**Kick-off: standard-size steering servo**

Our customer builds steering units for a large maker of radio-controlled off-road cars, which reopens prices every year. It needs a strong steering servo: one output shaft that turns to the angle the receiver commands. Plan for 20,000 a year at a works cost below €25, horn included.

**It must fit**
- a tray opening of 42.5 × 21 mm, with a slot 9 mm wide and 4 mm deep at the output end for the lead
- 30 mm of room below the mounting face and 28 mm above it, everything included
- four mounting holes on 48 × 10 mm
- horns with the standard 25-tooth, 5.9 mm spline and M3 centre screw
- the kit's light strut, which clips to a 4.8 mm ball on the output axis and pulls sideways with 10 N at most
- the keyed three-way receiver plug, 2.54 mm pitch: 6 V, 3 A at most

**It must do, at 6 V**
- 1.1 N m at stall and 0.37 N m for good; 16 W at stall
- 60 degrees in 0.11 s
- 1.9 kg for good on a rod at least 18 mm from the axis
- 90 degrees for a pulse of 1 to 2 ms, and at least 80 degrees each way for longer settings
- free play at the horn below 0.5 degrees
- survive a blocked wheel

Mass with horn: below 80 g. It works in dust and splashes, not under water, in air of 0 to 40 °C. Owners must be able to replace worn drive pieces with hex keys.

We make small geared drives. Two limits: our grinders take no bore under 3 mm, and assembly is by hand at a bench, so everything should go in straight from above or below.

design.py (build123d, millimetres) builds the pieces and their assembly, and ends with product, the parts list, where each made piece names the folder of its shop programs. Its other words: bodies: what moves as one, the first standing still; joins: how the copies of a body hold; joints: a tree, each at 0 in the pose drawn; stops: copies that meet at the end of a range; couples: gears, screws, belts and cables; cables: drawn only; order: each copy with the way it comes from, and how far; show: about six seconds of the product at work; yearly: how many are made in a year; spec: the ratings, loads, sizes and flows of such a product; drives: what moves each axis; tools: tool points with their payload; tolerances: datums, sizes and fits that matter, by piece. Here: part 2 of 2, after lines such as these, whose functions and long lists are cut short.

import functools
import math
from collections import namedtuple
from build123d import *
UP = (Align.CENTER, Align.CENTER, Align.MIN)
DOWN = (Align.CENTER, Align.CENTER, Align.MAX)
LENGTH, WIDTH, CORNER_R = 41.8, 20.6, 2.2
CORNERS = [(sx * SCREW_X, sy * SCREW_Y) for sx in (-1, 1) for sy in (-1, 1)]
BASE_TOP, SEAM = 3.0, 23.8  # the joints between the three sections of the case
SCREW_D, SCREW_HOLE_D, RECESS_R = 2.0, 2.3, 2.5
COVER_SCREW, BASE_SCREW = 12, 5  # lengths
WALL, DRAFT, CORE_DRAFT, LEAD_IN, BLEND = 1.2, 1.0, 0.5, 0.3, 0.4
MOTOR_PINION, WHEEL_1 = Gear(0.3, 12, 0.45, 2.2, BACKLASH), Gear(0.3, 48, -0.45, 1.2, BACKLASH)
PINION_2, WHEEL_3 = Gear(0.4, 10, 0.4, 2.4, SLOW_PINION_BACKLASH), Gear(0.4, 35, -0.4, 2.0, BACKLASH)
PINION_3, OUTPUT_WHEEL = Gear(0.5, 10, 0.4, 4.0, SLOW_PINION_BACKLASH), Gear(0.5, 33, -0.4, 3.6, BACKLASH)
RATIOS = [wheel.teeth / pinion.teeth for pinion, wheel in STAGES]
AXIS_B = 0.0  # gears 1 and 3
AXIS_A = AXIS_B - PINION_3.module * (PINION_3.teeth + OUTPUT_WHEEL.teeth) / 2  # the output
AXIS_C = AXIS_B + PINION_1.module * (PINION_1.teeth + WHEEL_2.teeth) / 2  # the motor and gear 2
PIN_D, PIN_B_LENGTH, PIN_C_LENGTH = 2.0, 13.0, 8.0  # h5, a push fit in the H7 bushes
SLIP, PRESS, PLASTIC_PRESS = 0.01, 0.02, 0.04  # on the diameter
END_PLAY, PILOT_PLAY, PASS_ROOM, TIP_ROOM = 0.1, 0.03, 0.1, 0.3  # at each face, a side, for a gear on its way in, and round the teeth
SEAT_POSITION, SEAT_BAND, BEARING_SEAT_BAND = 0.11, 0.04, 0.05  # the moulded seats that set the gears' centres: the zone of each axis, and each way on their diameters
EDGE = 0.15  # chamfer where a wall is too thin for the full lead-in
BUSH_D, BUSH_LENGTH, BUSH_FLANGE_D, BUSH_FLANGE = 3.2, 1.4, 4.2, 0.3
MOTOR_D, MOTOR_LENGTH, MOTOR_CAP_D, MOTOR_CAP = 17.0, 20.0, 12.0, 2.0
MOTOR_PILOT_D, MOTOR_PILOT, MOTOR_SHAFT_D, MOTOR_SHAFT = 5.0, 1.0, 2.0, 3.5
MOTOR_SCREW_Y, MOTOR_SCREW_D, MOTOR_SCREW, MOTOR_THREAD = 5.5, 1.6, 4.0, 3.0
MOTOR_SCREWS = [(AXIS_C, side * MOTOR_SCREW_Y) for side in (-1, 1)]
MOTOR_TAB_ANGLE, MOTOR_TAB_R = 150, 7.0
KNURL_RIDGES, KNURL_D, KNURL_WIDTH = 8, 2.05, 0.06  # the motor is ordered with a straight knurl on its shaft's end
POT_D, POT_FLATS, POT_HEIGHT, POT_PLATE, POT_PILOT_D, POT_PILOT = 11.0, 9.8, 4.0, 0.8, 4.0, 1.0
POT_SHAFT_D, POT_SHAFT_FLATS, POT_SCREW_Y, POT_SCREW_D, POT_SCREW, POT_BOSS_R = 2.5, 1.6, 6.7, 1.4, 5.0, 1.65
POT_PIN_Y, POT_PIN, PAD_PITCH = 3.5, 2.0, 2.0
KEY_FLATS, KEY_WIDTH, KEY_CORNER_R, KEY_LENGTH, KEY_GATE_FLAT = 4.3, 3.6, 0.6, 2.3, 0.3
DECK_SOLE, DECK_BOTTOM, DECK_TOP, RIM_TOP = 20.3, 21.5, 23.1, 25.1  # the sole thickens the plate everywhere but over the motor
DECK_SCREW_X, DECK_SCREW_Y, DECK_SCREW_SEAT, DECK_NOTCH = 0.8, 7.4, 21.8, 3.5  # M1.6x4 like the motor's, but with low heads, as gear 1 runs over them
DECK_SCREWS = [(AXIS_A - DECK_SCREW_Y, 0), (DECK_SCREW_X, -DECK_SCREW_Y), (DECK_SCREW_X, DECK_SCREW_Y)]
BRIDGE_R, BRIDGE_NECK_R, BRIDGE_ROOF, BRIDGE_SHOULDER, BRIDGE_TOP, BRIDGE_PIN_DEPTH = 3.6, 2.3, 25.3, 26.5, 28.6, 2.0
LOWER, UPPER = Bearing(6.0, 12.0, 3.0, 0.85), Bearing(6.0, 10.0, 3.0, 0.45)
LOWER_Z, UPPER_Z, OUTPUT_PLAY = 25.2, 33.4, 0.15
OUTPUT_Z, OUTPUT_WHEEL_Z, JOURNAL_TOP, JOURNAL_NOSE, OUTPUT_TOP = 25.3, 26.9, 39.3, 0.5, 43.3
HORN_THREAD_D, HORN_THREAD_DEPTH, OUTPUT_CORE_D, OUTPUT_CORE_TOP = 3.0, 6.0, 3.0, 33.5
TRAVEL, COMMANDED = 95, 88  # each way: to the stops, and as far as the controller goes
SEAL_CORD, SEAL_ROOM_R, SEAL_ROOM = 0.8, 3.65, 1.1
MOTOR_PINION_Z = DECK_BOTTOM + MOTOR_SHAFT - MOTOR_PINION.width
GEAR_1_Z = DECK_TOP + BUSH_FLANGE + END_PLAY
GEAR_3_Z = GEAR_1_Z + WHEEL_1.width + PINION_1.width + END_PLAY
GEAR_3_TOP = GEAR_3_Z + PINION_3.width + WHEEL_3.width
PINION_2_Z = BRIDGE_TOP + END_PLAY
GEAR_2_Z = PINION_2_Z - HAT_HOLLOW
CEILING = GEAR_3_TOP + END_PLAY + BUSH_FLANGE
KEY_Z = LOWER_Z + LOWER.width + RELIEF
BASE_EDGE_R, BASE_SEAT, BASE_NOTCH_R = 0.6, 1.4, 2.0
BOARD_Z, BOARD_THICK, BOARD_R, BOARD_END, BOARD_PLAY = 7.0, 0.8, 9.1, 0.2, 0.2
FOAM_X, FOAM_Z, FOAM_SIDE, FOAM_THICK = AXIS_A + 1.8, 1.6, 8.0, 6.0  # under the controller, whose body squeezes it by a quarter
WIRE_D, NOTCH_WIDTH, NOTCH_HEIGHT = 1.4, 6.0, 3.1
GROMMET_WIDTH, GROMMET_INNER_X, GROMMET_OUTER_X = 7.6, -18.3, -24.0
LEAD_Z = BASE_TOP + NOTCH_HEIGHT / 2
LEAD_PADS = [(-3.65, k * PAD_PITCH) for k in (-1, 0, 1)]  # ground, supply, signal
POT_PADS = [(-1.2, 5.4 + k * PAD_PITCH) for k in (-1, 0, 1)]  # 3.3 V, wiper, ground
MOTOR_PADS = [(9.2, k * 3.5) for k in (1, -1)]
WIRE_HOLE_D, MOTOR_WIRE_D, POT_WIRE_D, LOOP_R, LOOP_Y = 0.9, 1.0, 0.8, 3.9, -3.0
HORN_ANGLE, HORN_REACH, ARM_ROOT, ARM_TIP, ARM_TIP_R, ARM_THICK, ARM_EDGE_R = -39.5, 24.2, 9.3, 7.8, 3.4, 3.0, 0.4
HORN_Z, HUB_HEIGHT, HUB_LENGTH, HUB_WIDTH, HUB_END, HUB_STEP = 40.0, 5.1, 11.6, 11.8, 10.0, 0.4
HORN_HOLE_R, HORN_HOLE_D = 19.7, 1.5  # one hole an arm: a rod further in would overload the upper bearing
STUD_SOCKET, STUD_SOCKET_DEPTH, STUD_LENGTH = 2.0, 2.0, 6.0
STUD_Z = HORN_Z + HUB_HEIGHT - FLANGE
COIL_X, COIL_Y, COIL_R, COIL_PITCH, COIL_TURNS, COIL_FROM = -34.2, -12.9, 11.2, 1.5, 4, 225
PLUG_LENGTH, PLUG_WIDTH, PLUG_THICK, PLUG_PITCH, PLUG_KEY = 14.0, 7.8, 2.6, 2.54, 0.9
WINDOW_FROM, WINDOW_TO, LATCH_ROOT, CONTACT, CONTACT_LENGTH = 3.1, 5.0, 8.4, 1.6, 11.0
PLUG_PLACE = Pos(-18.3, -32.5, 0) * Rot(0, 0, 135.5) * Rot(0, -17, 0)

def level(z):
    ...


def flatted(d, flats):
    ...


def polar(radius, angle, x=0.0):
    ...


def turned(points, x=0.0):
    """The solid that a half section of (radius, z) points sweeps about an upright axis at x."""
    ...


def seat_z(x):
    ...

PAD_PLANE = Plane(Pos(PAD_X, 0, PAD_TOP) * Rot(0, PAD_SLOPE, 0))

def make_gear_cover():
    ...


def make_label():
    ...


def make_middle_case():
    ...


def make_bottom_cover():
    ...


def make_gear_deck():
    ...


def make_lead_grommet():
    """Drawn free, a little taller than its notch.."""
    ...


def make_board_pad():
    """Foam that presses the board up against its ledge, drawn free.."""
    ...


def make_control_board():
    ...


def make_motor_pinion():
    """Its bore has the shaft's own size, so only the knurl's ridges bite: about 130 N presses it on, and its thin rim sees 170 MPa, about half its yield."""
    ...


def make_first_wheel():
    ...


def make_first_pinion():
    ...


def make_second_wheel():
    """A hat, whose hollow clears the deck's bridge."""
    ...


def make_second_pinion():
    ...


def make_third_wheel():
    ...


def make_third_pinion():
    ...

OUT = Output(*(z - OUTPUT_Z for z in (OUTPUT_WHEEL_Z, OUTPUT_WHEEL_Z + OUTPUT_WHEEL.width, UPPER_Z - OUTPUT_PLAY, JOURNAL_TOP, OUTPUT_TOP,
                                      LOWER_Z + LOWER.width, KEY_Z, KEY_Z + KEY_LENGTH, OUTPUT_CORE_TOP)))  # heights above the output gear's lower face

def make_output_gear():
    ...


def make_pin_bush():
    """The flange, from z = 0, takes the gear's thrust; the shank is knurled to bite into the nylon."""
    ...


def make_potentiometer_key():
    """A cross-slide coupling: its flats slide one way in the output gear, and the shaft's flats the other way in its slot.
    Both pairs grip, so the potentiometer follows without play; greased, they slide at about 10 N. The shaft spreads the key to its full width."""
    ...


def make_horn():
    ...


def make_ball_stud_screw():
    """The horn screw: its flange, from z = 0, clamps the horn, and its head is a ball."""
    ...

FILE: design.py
# ================================================================ bought parts
def make_motor_can():
    """Steel shell, inner magnet and brush cap, which is open behind the shaft."""
    r, hole, rear = MOTOR_D / 2, MOTOR_SHAFT_D / 2 + 0.02, MOTOR_CAP - MOTOR_LENGTH
    with BuildPart() as can:
        add(turned([(hole, -MOTOR_LENGTH), (MOTOR_CAP_D / 2, -MOTOR_LENGTH), (MOTOR_CAP_D / 2, rear), (r - LEAD_IN, rear), (r, rear + LEAD_IN), (r, -LEAD_IN), (r - LEAD_IN, 0), (MOTOR_PILOT_D / 2, 0),
                    (MOTOR_PILOT_D / 2, MOTOR_PILOT - EDGE), (MOTOR_PILOT_D / 2 - EDGE, MOTOR_PILOT), (hole, MOTOR_PILOT), (hole, -14.5), (6.6, -14.5), (6.6, -3.5), (7.8, -3.5), (7.8, -17), (hole, -17)]))
        with Locations(*[(0, side * MOTOR_SCREW_Y, 0) for side in (-1, 1)]):
            Cylinder(MOTOR_SCREW_D / 2, MOTOR_THREAD, align=DOWN, mode=Mode.SUBTRACT)
        with BuildSketch(level(MOTOR_CAP / 2 - MOTOR_LENGTH)):
            with PolarLocations(MOTOR_TAB_R, 2, MOTOR_TAB_ANGLE, 360 - 2 * MOTOR_TAB_ANGLE, endpoint=True):
                Rectangle(2, 1, align=(Align.MAX, Align.CENTER))
        extrude(amount=0.15, both=True)
    return can.part


def make_motor_rotor():
    """Shaft with its knurled end, commutator disc and self-supporting copper cup.."""
    r, tail = MOTOR_SHAFT_D / 2, LEAD_IN - MOTOR_LENGTH
    with BuildPart() as rotor:
        add(turned([(0, tail), (r, tail), (r, -16.7), (7.6, -16.7), (7.6, -4), (6.8, -4), (6.8, -14.9), (r, -14.9), (r, MOTOR_SHAFT - EDGE), (r - EDGE, MOTOR_SHAFT), (0, MOTOR_SHAFT)]))
        with BuildSketch(level(MOTOR_SHAFT - MOTOR_PINION.width)):
            with PolarLocations(r, KNURL_RIDGES):
                Rectangle(r / 2, KNURL_WIDTH)
            Circle(KNURL_D / 2, mode=Mode.INTERSECT)
        extrude(amount=MOTOR_PINION.width - LEAD_IN)
    return rotor.part


def make_potentiometer_body():
    """Its face is z = 0."""
    with BuildPart() as body:
        with BuildSketch():
            add(flatted(POT_D, POT_FLATS))
        extrude(amount=-POT_HEIGHT - POT_PLATE)
        Cylinder(POT_PILOT_D / 2, POT_PILOT, align=UP)
        with BuildSketch(level(-POT_HEIGHT)):
            SlotCenterToCenter(2 * POT_SCREW_Y, 2 * POT_BOSS_R, rotation=90)
            with GridLocations(1, 2 * POT_SCREW_Y, 1, 2):
                Circle(POT_SCREW_D / 2 + 0.1, mode=Mode.SUBTRACT)
        extrude(amount=-POT_PLATE)
        with Locations(*[(k * PAD_PITCH, POT_PIN_Y, -POT_HEIGHT - POT_PLATE) for k in (-1, 0, 1)]):
            Box(1, 0.3, POT_PIN, align=DOWN)
        with Locations((0, 0, POT_PILOT)):
            Hole(POT_SHAFT_D / 2 + 0.02, POT_HEIGHT + POT_PILOT - 0.4)
    return body.part


def make_potentiometer_shaft():
    flats = KEY_Z - DECK_SOLE - LEAD_IN
    with BuildPart() as shaft:
        with BuildSketch(level(0.5 - POT_HEIGHT)):
            Circle(POT_SHAFT_D / 2)
        extrude(amount=flats + POT_HEIGHT - 0.5)
        with BuildSketch(level(flats)):
            add(flatted(POT_SHAFT_D, POT_SHAFT_FLATS))
        extrude(amount=KEY_LENGTH + LEAD_IN)
        chamfer(shaft.edges().group_by(Axis.Z)[-1], LEAD_IN)
    return shaft.part


def ring(inner_d, outer_d, width):
    with BuildPart() as part:
        Cylinder(outer_d / 2, width, align=UP)
        Cylinder(inner_d / 2, width, align=UP, mode=Mode.SUBTRACT)
    return part.part


def bearing_rings(size):
    """The inner ring, and the outer ring with its balls and cage or shields, which lie below the faces."""
    race, rim = size.bore / 2 + size.ring, size.outside / 2
    outer = turned([(race + 0.02, EDGE), (rim - size.ring, EDGE), (rim - size.ring, 0), (rim - 0.1, 0), (rim, 0.1), (rim, size.width - 0.1), (rim - 0.1, size.width),
                    (rim - size.ring, size.width), (rim - size.ring, size.width - EDGE), (race + 0.02, size.width - EDGE)])
    return ring(size.bore, 2 * race, size.width), outer


def make_shaft_seal():
    with BuildPart() as seal:
        Torus((UPPER.bore + SEAL_CORD) / 2, SEAL_CORD / 2)
    return seal.part


def dowel(d, length):
    with BuildPart() as pin:
        Cylinder(d / 2, length, align=UP)
        chamfer(pin.edges().filter_by(GeomType.CIRCLE), LEAD_IN)
    return pin.part


def button_screw(length):
    """M2 button head, with a 1.3 hexagon socket."""
    r = SCREW_D / 2
    with BuildPart() as screw:
        with BuildSketch(Plane.XZ):
            with BuildLine():
                Polyline((1.0, 1.3), (0, 1.3), (0, -length), (r - 0.2, -length), (r, 0.2 - length), (r, 0), (1.75, 0), (1.75, 0.3))
                RadiusArc((1.75, 0.3), (1.0, 1.3), -1.4)
            make_face()
        revolve(axis=Axis.Z)
        with BuildSketch(level(1.3)):
            RegularPolygon(0.65, 6, major_radius=False)
        extrude(amount=-0.9, mode=Mode.SUBTRACT)
    return screw.part


def cap_screw(d, length, head_d, head, socket):
    """Cap head with a hexagon socket."""
    r = d / 2
    with BuildPart() as screw:
        add(turned([(0, -length), (r - 0.2, -length), (r, 0.2 - length), (r, 0), (head_d / 2, 0), (head_d / 2, head - EDGE), (head_d / 2 - EDGE, head), (0, head)]))
        with BuildSketch(level(head)):
            RegularPolygon(socket / 2, 6, major_radius=False)
        extrude(amount=-head / 2, mode=Mode.SUBTRACT)
    return screw.part


def pan_screw(d, length, head_d, head, point):
    """Pan head with a cross recess; a tapping screw has a long point."""
    r = d / 2
    with BuildPart() as screw:
        add(turned([(0, -length), (max(r - point, 0.15), -length), (r, point - length), (r, 0), (head_d / 2, 0), (head_d / 2, head / 2), (head_d / 3, head), (0, head)]))
        with Locations((0, 0, head)):
            Box(d, d / 4, d / 2, align=DOWN, mode=Mode.SUBTRACT)
            Box(d / 4, d, d / 2, align=DOWN, mode=Mode.SUBTRACT)
    return screw.part


PLUG_WAYS = [k * PLUG_PITCH for k in (1, 0, -1)]  # ground, supply, signal


def make_plug_housing():
    """Its nose is x = 0; the key rib runs along the signal side."""
    with BuildPart() as housing:
        Box(PLUG_LENGTH, PLUG_WIDTH, PLUG_THICK, align=(Align.MIN, Align.CENTER, Align.MIN))
        with Locations((0, -PLUG_WIDTH / 2, PLUG_THICK)):
            Box(PLUG_LENGTH, PLUG_KEY, PLUG_KEY, align=(Align.MIN, Align.MAX, Align.MAX))
        with Locations(*[(0, y, PLUG_THICK / 2) for y in PLUG_WAYS]):
            Box(2, 1.1, 1.1, mode=Mode.SUBTRACT)
            with Locations((0.8, 0, 0)):
                Box(PLUG_LENGTH, CONTACT + 0.1, CONTACT + 0.1, align=(Align.MIN, Align.CENTER, Align.CENTER), mode=Mode.SUBTRACT)
        # a window and a latch tongue over each contact
        with BuildSketch(level(PLUG_THICK)):
            with Locations(*[(WINDOW_FROM, y) for y in PLUG_WAYS]):
                Rectangle(LATCH_ROOT - WINDOW_FROM, CONTACT + 0.1, align=(Align.MIN, Align.CENTER))
            with Locations(*[(WINDOW_TO, y) for y in PLUG_WAYS]):
                Rectangle(LATCH_ROOT - WINDOW_TO, CONTACT - 0.4, align=(Align.MIN, Align.CENTER), mode=Mode.SUBTRACT)
        extrude(amount=-PLUG_THICK / 2, mode=Mode.SUBTRACT)
    return housing.part


def make_plug_contact():
    """A socket with its crimp, and a lance that stands in the housing's window."""
    with BuildPart() as contact:
        with BuildSketch(Plane.YZ.offset(0.8)):
            Rectangle(CONTACT, CONTACT)
        extrude(amount=CONTACT_LENGTH - 0.8)
        Box(2 * LATCH_ROOT - 4, 0.7, 0.7, mode=Mode.SUBTRACT)
        with Locations((WINDOW_FROM + 0.1, 0, CONTACT / 2)):
            Box(WINDOW_TO - WINDOW_FROM - 0.15, CONTACT - 0.3, 0.35, align=(Align.MIN, Align.CENTER, Align.MIN))
    return contact.part


# ================================================================ wiring
def way(point, direction):
    return ["case", [round(v, 2) for v in point], [round(v, 3) for v in Vector(direction).normalized()]]


def on_board(pad, z):
    return AXIS_A + pad[0], pad[1], z


def lead_wire(k):
    """One core of the flat lead: k is -1 for ground, 0 for supply, 1 for signal."""
    def on_coil(degrees, radius, z, twist, climb=0.0):
        a, t = math.radians(degrees), math.radians(twist)
        r = radius + k * WIRE_D * math.cos(t)
        return way((COIL_X + r * math.cos(a), COIL_Y + r * math.sin(a), z - k * WIRE_D * math.sin(t)), (-math.sin(a), math.cos(a), climb))

    middle = 1.5 * WIRE_D
    points = [way(on_board(LEAD_PADS[k + 1], BOARD_Z), (-0.45, 0, -0.9)), way((GROMMET_INNER_X, k * WIRE_D, LEAD_Z), (-1, 0, 0)), way((GROMMET_OUTER_X, k * WIRE_D, LEAD_Z), (-1, 0, 0)),
              on_coil(90, 13.7, 3.2, 55, -0.2), on_coil(130, 13.7, middle, 90), on_coil(180, 12.3, middle, 90)]
    last = COIL_FROM + 360 * COIL_TURNS - 180
    points += [on_coil(a, COIL_R - COIL_PITCH * (a - COIL_FROM) / 360, middle, 90) for a in range(COIL_FROM, last + 1, 45)]
    points += [on_coil(last + 90, 5.7, 3.6, 100, 0.35), on_coil(last + 170, 5.0, 5.8, 135, 0.2)]
    for x in (PLUG_LENGTH, CONTACT_LENGTH):
        points.append(way((PLUG_PLACE * Pos(x, PLUG_WAYS[k + 1], PLUG_THICK / 2)).position, -Plane(PLUG_PLACE).x_dir))
    return points


def motor_wire(side):
    """45 long, so that the board is soldered lying beside the case. From the motor's tab the slack is laid round the brush cap, one wire over the other."""
    tab_z = DECK_BOTTOM - MOTOR_LENGTH + MOTOR_CAP / 2
    z = tab_z - 0.1 + side * 0.55 * MOTOR_WIRE_D
    x, y, top = on_board(MOTOR_PADS[side < 0], BOARD_Z)

    def on_cap(degrees, height):
        a = math.radians(side * degrees)
        return way((*polar(MOTOR_TAB_R, a, AXIS_C), height), (-side * math.sin(a), side * math.cos(a), 0))

    wrap = [on_cap(-MOTOR_TAB_ANGLE, tab_z), *[on_cap(degrees, z) for degrees in range(-120, 91, 30)]]
    return [*wrap, way((x + 4.5, side * MOTOR_TAB_R, z), (-1, 0, 0)), way((x, y, top), (0, -0.35 * side, 1))]


def potentiometer_wire(k):
    """30 to 41 long, for the same reason. From the potentiometer's pin it falls in one flat turn through the bay to the board."""
    x, y, top = on_board(POT_PADS[k + 1], BOARD_Z + BOARD_THICK)
    pin_z, low_z, r = DECK_SOLE - POT_HEIGHT - POT_PLATE - POT_PIN + 0.5, top + 3, LOOP_R + k * (POT_WIRE_D + 0.2)
    middle = AXIS_A + LOOP_R
    loop = [((AXIS_A - k * PAD_PITCH, POT_PIN_Y), (0, -1)), ((middle - r, LOOP_Y), (0, -1)), ((middle, LOOP_Y - r), (1, 0)),
            ((middle + r, LOOP_Y), (0, 1)), ((middle + r, y - r), (0, 1)), ((middle, y), (-1, 0))]
    fall = (low_z - pin_z) / (len(loop) - 1)
    return [*[way((*point, pin_z + n * fall), (*heading, fall / 6)) for n, (point, heading) in enumerate(loop)], way((x, y, top), (-0.2, 0, -1))]


OVER = (180, 0, 0)

if __name__ == "__main__":
    bush, contact = make_pin_bush(), make_plug_contact()
    cover_screw, base_screw = button_screw(COVER_SCREW), button_screw(BASE_SCREW)
    motor_screw = cap_screw(MOTOR_SCREW_D, MOTOR_SCREW, 3.0, 1.6, 1.5)
    deck_screw, pot_screw = pan_screw(MOTOR_SCREW_D, MOTOR_SCREW, 3.2, 1.3, 0.2), pan_screw(POT_SCREW_D, POT_SCREW, 2.7, 1.15, 1.1)
    lower_inner, lower_outer = bearing_rings(LOWER)
    upper_inner, upper_outer = bearing_rings(UPPER)
    assembly = Compound(children=[
        Location((0, 0, 0)) * make_middle_case(),  # Middle case-1
        Location((0, 0, 0)) * make_gear_cover(),  # Gear cover-1
        Location((0, 0, 0)) * make_bottom_cover(),  # Bottom cover-1
        Location((0, 0, 0)) * make_gear_deck(),  # Gear deck-1
        Location(PAD_PLANE) * make_label(),  # Label-1
        *[Location((x, y, seat_z(x))) * cover_screw for x, y in CORNERS],  # Cover screw
        *[Location((x, y, BASE_SEAT), OVER) * base_screw for x, y in CORNERS],  # Bottom screw
        Location((AXIS_C, 0, DECK_BOTTOM)) * make_motor_can(),  # Motor can-1
        Location((AXIS_C, 0, DECK_BOTTOM)) * make_motor_rotor(),  # Motor rotor-1
        *[Location((x, y, DECK_TOP)) * motor_screw for x, y in MOTOR_SCREWS],  # Motor screw
        *[Location((x, y, DECK_SCREW_SEAT)) * deck_screw for x, y in DECK_SCREWS],  # Deck screw
        Location((AXIS_C, 0, MOTOR_PINION_Z), (0, 0, 180 / MOTOR_PINION.teeth)) * make_motor_pinion(),  # Motor pinion-1
        Location((AXIS_B, 0, GEAR_1_Z)) * make_first_wheel(),  # First wheel-1
        Location((AXIS_B, 0, GEAR_3_Z - END_PLAY), OVER) * make_first_pinion(),  # First pinion-1
        Location((AXIS_C, 0, GEAR_2_Z)) * make_second_wheel(),  # Second wheel-1
        Location((AXIS_C, 0, GEAR_3_TOP), (180, 0, 180 / PINION_2.teeth)) * make_second_pinion(),  # Second pinion-1
        Location((AXIS_B, 0, GEAR_3_TOP - WHEEL_3.width)) * make_third_wheel(),  # Third wheel-1
        Location((AXIS_B, 0, GEAR_3_Z), (0, 0, 180 / PINION_3.teeth)) * make_third_pinion(),  # Third pinion-1
        Location((AXIS_A, 0, OUTPUT_Z)) * make_output_gear(),  # Output gear-1
        Location((AXIS_B, 0, DECK_BOTTOM)) * dowel(PIN_D, PIN_B_LENGTH),  # Long gear pin-1
        Location((AXIS_C, 0, BRIDGE_TOP - BRIDGE_PIN_DEPTH)) * dowel(PIN_D, PIN_C_LENGTH),  # Short gear pin-1
        Location((AXIS_B, 0, DECK_TOP + BUSH_FLANGE), OVER) * bush,  # Pin bush-1
        Location((AXIS_B, 0, CEILING - BUSH_FLANGE)) * bush,  # Pin bush-2
        Location((AXIS_C, 0, CEILING - BUSH_FLANGE)) * bush,  # Pin bush-3
        Location((AXIS_A, 0, LOWER_Z)) * lower_inner,  # Lower bearing inner ring-1
        Location((AXIS_A, 0, LOWER_Z)) * lower_outer,  # Lower bearing outer ring-1
        Location((AXIS_A, 0, UPPER_Z)) * upper_inner,  # Upper bearing inner ring-1
        Location((AXIS_A, 0, UPPER_Z)) * upper_outer,  # Upper bearing outer ring-1
        Location((AXIS_A, 0, UPPER_Z + UPPER.width + SEAL_ROOM / 2)) * make_shaft_seal(),  # Shaft seal-1
        Location((AXIS_A, 0, DECK_SOLE)) * make_potentiometer_body(),  # Potentiometer body-1
        Location((AXIS_A, 0, DECK_SOLE)) * make_potentiometer_shaft(),  # Potentiometer shaft-1
        Location((AXIS_A, 0, KEY_Z)) * make_potentiometer_key(),  # Potentiometer key-1
        *[Location((AXIS_A, side * POT_SCREW_Y, DECK_SOLE - POT_HEIGHT - POT_PLATE), OVER) * pot_screw for side in (-1, 1)],  # Potentiometer screw
        Location((AXIS_A, 0, BOARD_Z)) * make_control_board(),  # Control board-1
        Location((FOAM_X, 0, FOAM_Z)) * make_board_pad(),  # Board pad-1
        Location((0, 0, 0)) * make_lead_grommet(),  # Lead grommet-1
        Location((AXIS_A, 0, HORN_Z), (0, 0, HORN_ANGLE)) * make_horn(),  # Horn-1
        Location((AXIS_A, 0, STUD_Z)) * make_ball_stud_screw(),  # Ball stud screw-1
        PLUG_PLACE * make_plug_housing(),  # Plug housing-1
        *[PLUG_PLACE * Location((0, y, PLUG_THICK / 2)) * contact for y in PLUG_WAYS],  # Plug contact
    ])


def made(name, material, finish, **more):
    return {name: {"folder": name.lower().replace(" ", "_"), "material": material, "finish": finish, **more}}


def thread(male, d, pitch, start, end, y=0):
    return {"male": male, "d": d, "pitch": pitch, "from": [0, y, start], "to": [0, y, end]}


def case_screw(length):
    return {"bought": f"button head socket screw M2x{length}, stainless A2, with locking patch", "material": "stainless steel 304", "finish": "stainless steel", "threads": [thread(True, SCREW_D, 0.4, 0, -length)]}


def hinge(name, x, z):
    return {"name": name, "type": "hinge", "on": "case", "moves": name, "at": [x, 0, z], "axis": [0, 0, 1]}


def put(*copies, side=1, travel=15):
    """A step of the assembly: straight down from above, or with side = -1 up from below."""
    return {"put": list(copies), "from": [0, 0, side], "travel": travel}


def first(copy):
    return {"put": [copy]}


def gear_seat(x, z, d, band=SEAT_BAND):
    """A moulded seat on a gear's axis, held closer than the rest of its moulding."""
    return {"at": [x, 0, z], "d": d, "size": [-band, band], "position": SEAT_POSITION}


NYLON, GEAR_STEEL, BLACK = "PA6-GF30", "case-hardening steel 16MnCr5", "#1b1f1f plastic"
MOTOR = "coreless DC motor 17 x 20, 6 V, 2.7 A and 7.5 mN m at stall, 18700 rpm, 2 mm shaft with knurled end, open at the back"
POTENTIOMETER = "servo potentiometer 5k linear, 220 degrees, 11 mm, flatted shaft"
PLUG = "keyed three-way servo plug, J type, 2.54 pitch, 6 V 3 A, crimped to the lead"
DECK_SEATS = [gear_seat(AXIS_B, DECK_TOP - 1, BUSH_D - PLASTIC_PRESS), gear_seat(AXIS_A, LOWER_Z + 1, LOWER.bore - SLIP),
              gear_seat(AXIS_C, BRIDGE_TOP - 1, PIN_D), gear_seat(AXIS_C, DECK_BOTTOM + 1, MOTOR_PILOT_D + 2 * PILOT_PLAY)]
COVER_SEATS = [gear_seat(AXIS_B, CEILING + BLEND, BUSH_D - PLASTIC_PRESS), gear_seat(AXIS_A, UPPER_Z + 2, UPPER.outside - PLASTIC_PRESS, BEARING_SEAT_BAND),
               gear_seat(AXIS_C, CEILING + WALL, BUSH_D - PLASTIC_PRESS)]
ROD_HOLE = [*polar(HORN_HOLE_R, math.radians(HORN_ANGLE), AXIS_A), HORN_Z + HUB_HEIGHT - HUB_STEP]

product = {
    "name": "Digital coreless servo",
    "yearly": 20000,
    "pieces": {
        **made("Middle case", "aluminium 6063-T6", "#24503c anodised"),
        **made("Gear cover", NYLON, BLACK),
        **made("Bottom cover", NYLON, BLACK),
        **made("Gear deck", NYLON, BLACK),
        **made("Horn", NYLON, "#252b2b plastic"),
        **made("Label", "PET", "black plastic"),
        **made("Ball stud screw", "bolt steel 23MnB4", "nickel", threads=[thread(True, HORN_THREAD_D, 0.5, 0, -STUD_LENGTH)]),
        **made("Motor pinion", "brass C360", "brass"),
        **made("First wheel", "brass C360", "brass"),
        **made("First pinion", GEAR_STEEL, "steel"),
        **made("Second wheel", "brass C360", "brass"),
        **made("Second pinion", GEAR_STEEL, "steel"),
        **made("Third wheel", GEAR_STEEL, "steel"),
        **made("Third pinion", GEAR_STEEL, "steel"),
        **made("Output gear", GEAR_STEEL, "steel", threads=[thread(False, HORN_THREAD_D, 0.5, OUT.top, OUT.top - HORN_THREAD_DEPTH)]),
        **made("Pin bush", "brass C360", "brass"),
        **made("Potentiometer key", "PA6", "white plastic"),
        **made("Lead grommet", "rubber NBR", "black rubber"),
        **made("Board pad", "foam", "dark grey foam"),
        **made("Control board", "FR4", "green plastic"),
        "Motor can": {"bought": MOTOR, "material": "steel", "finish": "zinc steel", "grams": 17.5,
                      "threads": [thread(False, MOTOR_SCREW_D, 0.35, 0, -MOTOR_THREAD, side * MOTOR_SCREW_Y) for side in (-1, 1)]},
        "Motor rotor": {"bought": MOTOR, "material": "steel", "finish": "copper", "grams": 3.5},
        "Potentiometer body": {"bought": POTENTIOMETER, "finish": "#20507a plastic", "grams": 1.2},
        "Potentiometer shaft": {"bought": POTENTIOMETER, "material": "brass C360", "finish": "brass", "grams": 0.4},
        "Lower bearing inner ring": {"bought": "ball bearing MR126 6 x 12 x 3", "material": "bearing steel 100Cr6", "finish": "steel", "grams": 0.4},
        "Lower bearing outer ring": {"bought": "ball bearing MR126 6 x 12 x 3", "material": "bearing steel 100Cr6", "finish": "steel", "grams": 0.9},
        "Upper bearing inner ring": {"bought": "ball bearing MR106ZZ 6 x 10 x 3", "material": "bearing steel 100Cr6", "finish": "steel", "grams": 0.2},
        "Upper bearing outer ring": {"bought": "ball bearing MR106ZZ 6 x 10 x 3", "material": "bearing steel 100Cr6", "finish": "steel", "grams": 0.5},
        "Shaft seal": {"bought": "ORING 6x0.8", "material": "rubber NBR"},
        "Long gear pin": {"bought": f"straight pin {PIN_D:.0f} h5 x {PIN_B_LENGTH:.0f}, hardened and ground", "material": "bearing steel 100Cr6", "finish": "steel"},
        "Short gear pin": {"bought": f"straight pin {PIN_D:.0f} h5 x {PIN_C_LENGTH:.0f}, hardened and ground", "material": "bearing steel 100Cr6", "finish": "steel"},
        "Cover screw": case_screw(COVER_SCREW),
        "Bottom screw": case_screw(BASE_SCREW),
        "Motor screw": {"bought": "hexagon socket cap screw M1.6x4, stainless A2", "material": "stainless steel 304", "finish": "stainless steel",
                        "threads": [thread(True, MOTOR_SCREW_D, 0.35, 0, -MOTOR_SCREW)]},
        "Deck screw": {"bought": "ISO7045 M1.6x4"},
        "Potentiometer screw": {"bought": "TAPPING 1.4x5"},
        "Plug housing": {"bought": PLUG, "material": "PA6", "finish": "#252b2b plastic", "grams": 0.25},
        "Plug contact": {"bought": PLUG, "material": "phosphor bronze", "finish": "tin", "grams": 0.08},
    },
    "bodies": {
        "case": ["Middle case-1"],
        "output": ["Output gear-1", "Potentiometer key-1", "Potentiometer shaft-1", "Lower bearing outer ring-1", "Upper bearing inner ring-1", "Horn-1", "Ball stud screw-1"],
        "gear 3": ["Third wheel-1", "Third pinion-1"],
        "gear 2": ["Second wheel-1", "Second pinion-1"],
        "gear 1": ["First wheel-1", "First pinion-1"],
        "rotor": ["Motor rotor-1", "Motor pinion-1"],
    },
    "joins": [
        ["Motor pinion-1", "Motor rotor-1", "press"],
        ["First wheel-1", "First pinion-1", "press"],
        ["Second wheel-1", "Second pinion-1", "press"],
        ["Third wheel-1", "Third pinion-1", "press"],
        ["Potentiometer key-1", "Output gear-1", "press"],
        ["Potentiometer key-1", "Potentiometer shaft-1", "press"],
        ["Lower bearing outer ring-1", "Output gear-1", "press"],
        ["Upper bearing outer ring-1", "Gear cover-1", "press"],
        ["Pin bush-1", "Gear deck-1", "press"],
        ["Pin bush-2", "Gear cover-1", "press"],
        ["Pin bush-3", "Gear cover-1", "press"],
        ["Label-1", "Gear cover-1", "glue"],
        ["Board pad-1", "Bottom cover-1", "glue"],
    ],
    "joints": [
        {**hinge("output", AXIS_A, UPPER_Z), "range": [-TRAVEL, TRAVEL]},  # from stop to stop; the controller keeps 7 degrees off each
        hinge("gear 3", AXIS_B, GEAR_3_Z),
        hinge("gear 2", AXIS_C, PINION_2_Z),
        hinge("gear 1", AXIS_B, GEAR_1_Z),
        hinge("rotor", AXIS_C, DECK_BOTTOM),
    ],
    "stops": [{"joint": "output", "at": end, "between": ["Output gear-1", "Gear cover-1"]} for end in (-TRAVEL, TRAVEL)],
    "couples": [
        {"follows": "gear 3", "drive": "output", "ratio": -RATIOS[3], "between": ["Third pinion-1", "Output gear-1"]},
        {"follows": "gear 2", "drive": "gear 3", "ratio": -RATIOS[2], "between": ["Second pinion-1", "Third wheel-1"]},
        {"follows": "gear 1", "drive": "gear 2", "ratio": -RATIOS[1], "between": ["First pinion-1", "Second wheel-1"]},
        {"follows": "rotor", "drive": "gear 1", "ratio": -RATIOS[0], "between": ["Motor pinion-1", "First wheel-1"]},
    ],
    # 7.5 mN m x 206 x 0.72 gives 1.1 N m at stall, and a third of that for good; 18700 rpm / 206 gives 60 degrees in 0.11 s.
    # After 2 s of stall, at 16 W, the controller falls back to the lasting torque; the 2 W lost there leave through the motor's seat and the fins.
    # A temperature sensor on the board, beside the case's ledge, makes it cut the current further at 65 degrees C.
    "drives": [{"joint": "output", "by": ["Motor can-1", "Motor rotor-1"], "rated": 0.37, "peak": 1.1, "speed": 545, "brake": False}],
    "tools": [{"on": "Horn-1", "at": ROD_HOLE, "payload_kg": 1.9}],  # the lasting torque at the horn's hole
    # Rails: 4.8 to 6 V, 3 A, from the receiver through the plug and the red and black cores (22 AWG) to J1; 3.3 V, 10 mA, from the board's regulator U2.
    # Motor, 2.7 A at stall: the H-bridge Q1 to Q4 (over 10 A), by two 24 AWG wires from the pads M1. The bridge drives, coasts or shorts the motor;
    # U1 reads the shunts R8 and R9 and cuts each pulse at 2.8 A, so a reversal draws no more than the rail's 3 A.
    # Potentiometer: across 3.3 V, its wiper to the controller U1's converter, by three 28 AWG wires from the pads RV1.
    # Command: the white core brings the pulse to U1, 90 degrees a millisecond about 1.5 ms. There is no brake, fan or stop button: taking the supply away stops it.
    "cables": [
        *[{"d": WIRE_D, "finish": colour, "through": lead_wire(k)} for k, colour in ((-1, "black plastic"), (0, "#b01830 plastic"), (1, "white plastic"))],
        *[{"d": MOTOR_WIRE_D, "finish": colour, "through": motor_wire(side)} for side, colour in ((1, "red plastic"), (-1, "black plastic"))],
        *[{"d": POT_WIRE_D, "finish": colour, "through": potentiometer_wire(k)} for k, colour in ((-1, "red plastic"), (0, "white plastic"), (1, "black plastic"))],
    ],
    "order": [
        {"group": "motor", "steps": [  # an anvil backs the shaft through the brush cap, and the ram stops on the shaft's end
            {"put": ["Motor can-1", "Motor rotor-1"]}, put("Motor pinion-1")]},
        {"group": "deck", "steps": [  # motor and potentiometer come with their wires on; the motor's screws take thread-locker
            first("Gear deck-1"), put("Pin bush-1"), put("@motor", side=-1), put("Motor screw-1", "Motor screw-2"),
            put("Potentiometer body-1", "Potentiometer shaft-1", side=-1), put("Potentiometer screw-1", "Potentiometer screw-2", side=-1, travel=25)]},
        {"group": "gear 1", "steps": [first("First pinion-1"), put("First wheel-1", side=-1)]},
        {"group": "gear 2", "steps": [first("Second wheel-1"), put("Second pinion-1")]},
        {"group": "gear 3", "steps": [first("Third pinion-1"), put("Third wheel-1")]},
        {"group": "output", "steps": [  # the key is conditioned, and greased inside and out
            first("Output gear-1"), put("Potentiometer key-1", side=-1), put("Lower bearing inner ring-1", "Lower bearing outer ring-1", side=-1)]},
        {"group": "cover", "steps": [
            first("Gear cover-1"), put("Pin bush-2", "Pin bush-3", "Shaft seal-1", side=-1), put("Upper bearing inner ring-1", "Upper bearing outer ring-1", side=-1)]},
        {"group": "bottom", "steps": [first("Bottom cover-1"), put("Board pad-1")]},
        first("Middle case-1"),
        put("@deck", travel=25),  # with thermal compound round the motor
        put("Deck screw-1", "Deck screw-2", "Deck screw-3"),  # with thread-locker
        put("Long gear pin-1", "Short gear pin-1"),
        put("@gear 1"),
        put("@gear 2"),
        put("@output"),  # the potentiometer's flats, in view above the post, and the lug are both set to mid travel
        put("@gear 3", travel=20),  # teeth and pins are greased
        put("@cover", travel=25),
        put("Cover screw-1", "Cover screw-2", "Cover screw-3", "Cover screw-4", travel=25),
        # The wires are soldered with the board beside the case, the lead already through its grommet.
        # Once the board is in, the controller is programmed, runs gently to both stops and stores its zero.
        put("Control board-1", side=-1),
        put("Lead grommet-1", side=-1),
        put("@bottom", side=-1),
        put("Bottom screw-1", "Bottom screw-2", "Bottom screw-3", "Bottom screw-4", side=-1),
        put("Label-1"),
        put("Horn-1"),
        put("Ball stud screw-1"),  # with removable thread-locker
        put("Plug housing-1", "Plug contact-1", "Plug contact-2", "Plug contact-3"),
    ],
    "show": [
        {"move": {"output": 45}, "seconds": 0.8},
        {"move": {"output": -45}, "seconds": 1.2},
        {"move": {"output": COMMANDED}, "seconds": 1.4},
        {"move": {"output": -COMMANDED}, "seconds": 1.7},
        {"move": {"output": 0}, "seconds": 0.9},
    ],
    # The seats are measured from pin B's seat, with the output's seat for direction; their core pins are corrected after the first shots.
    "tolerances": {name: {"datums": [face, seats[0]["at"], seats[1]["at"]], "features": seats} for name, face, seats in (
        ("Gear deck", [AXIS_A / 2, 0, DECK_SOLE], DECK_SEATS), ("Gear cover", [AXIS_A / 2, WIDTH / 2 - BLEND, SEAM], COVER_SEATS))},
    "spec": {
        "grams": 69,
        "volts": 6,
        "watts": 16,
        "loads": [{"joint": "output", "newton_metres": 1.1}, {"on": "Horn-1", "newtons": 56, "way": [*polar(1, math.radians(HORN_ANGLE + 90)), 0], "at": ROD_HOLE}],
    },
}
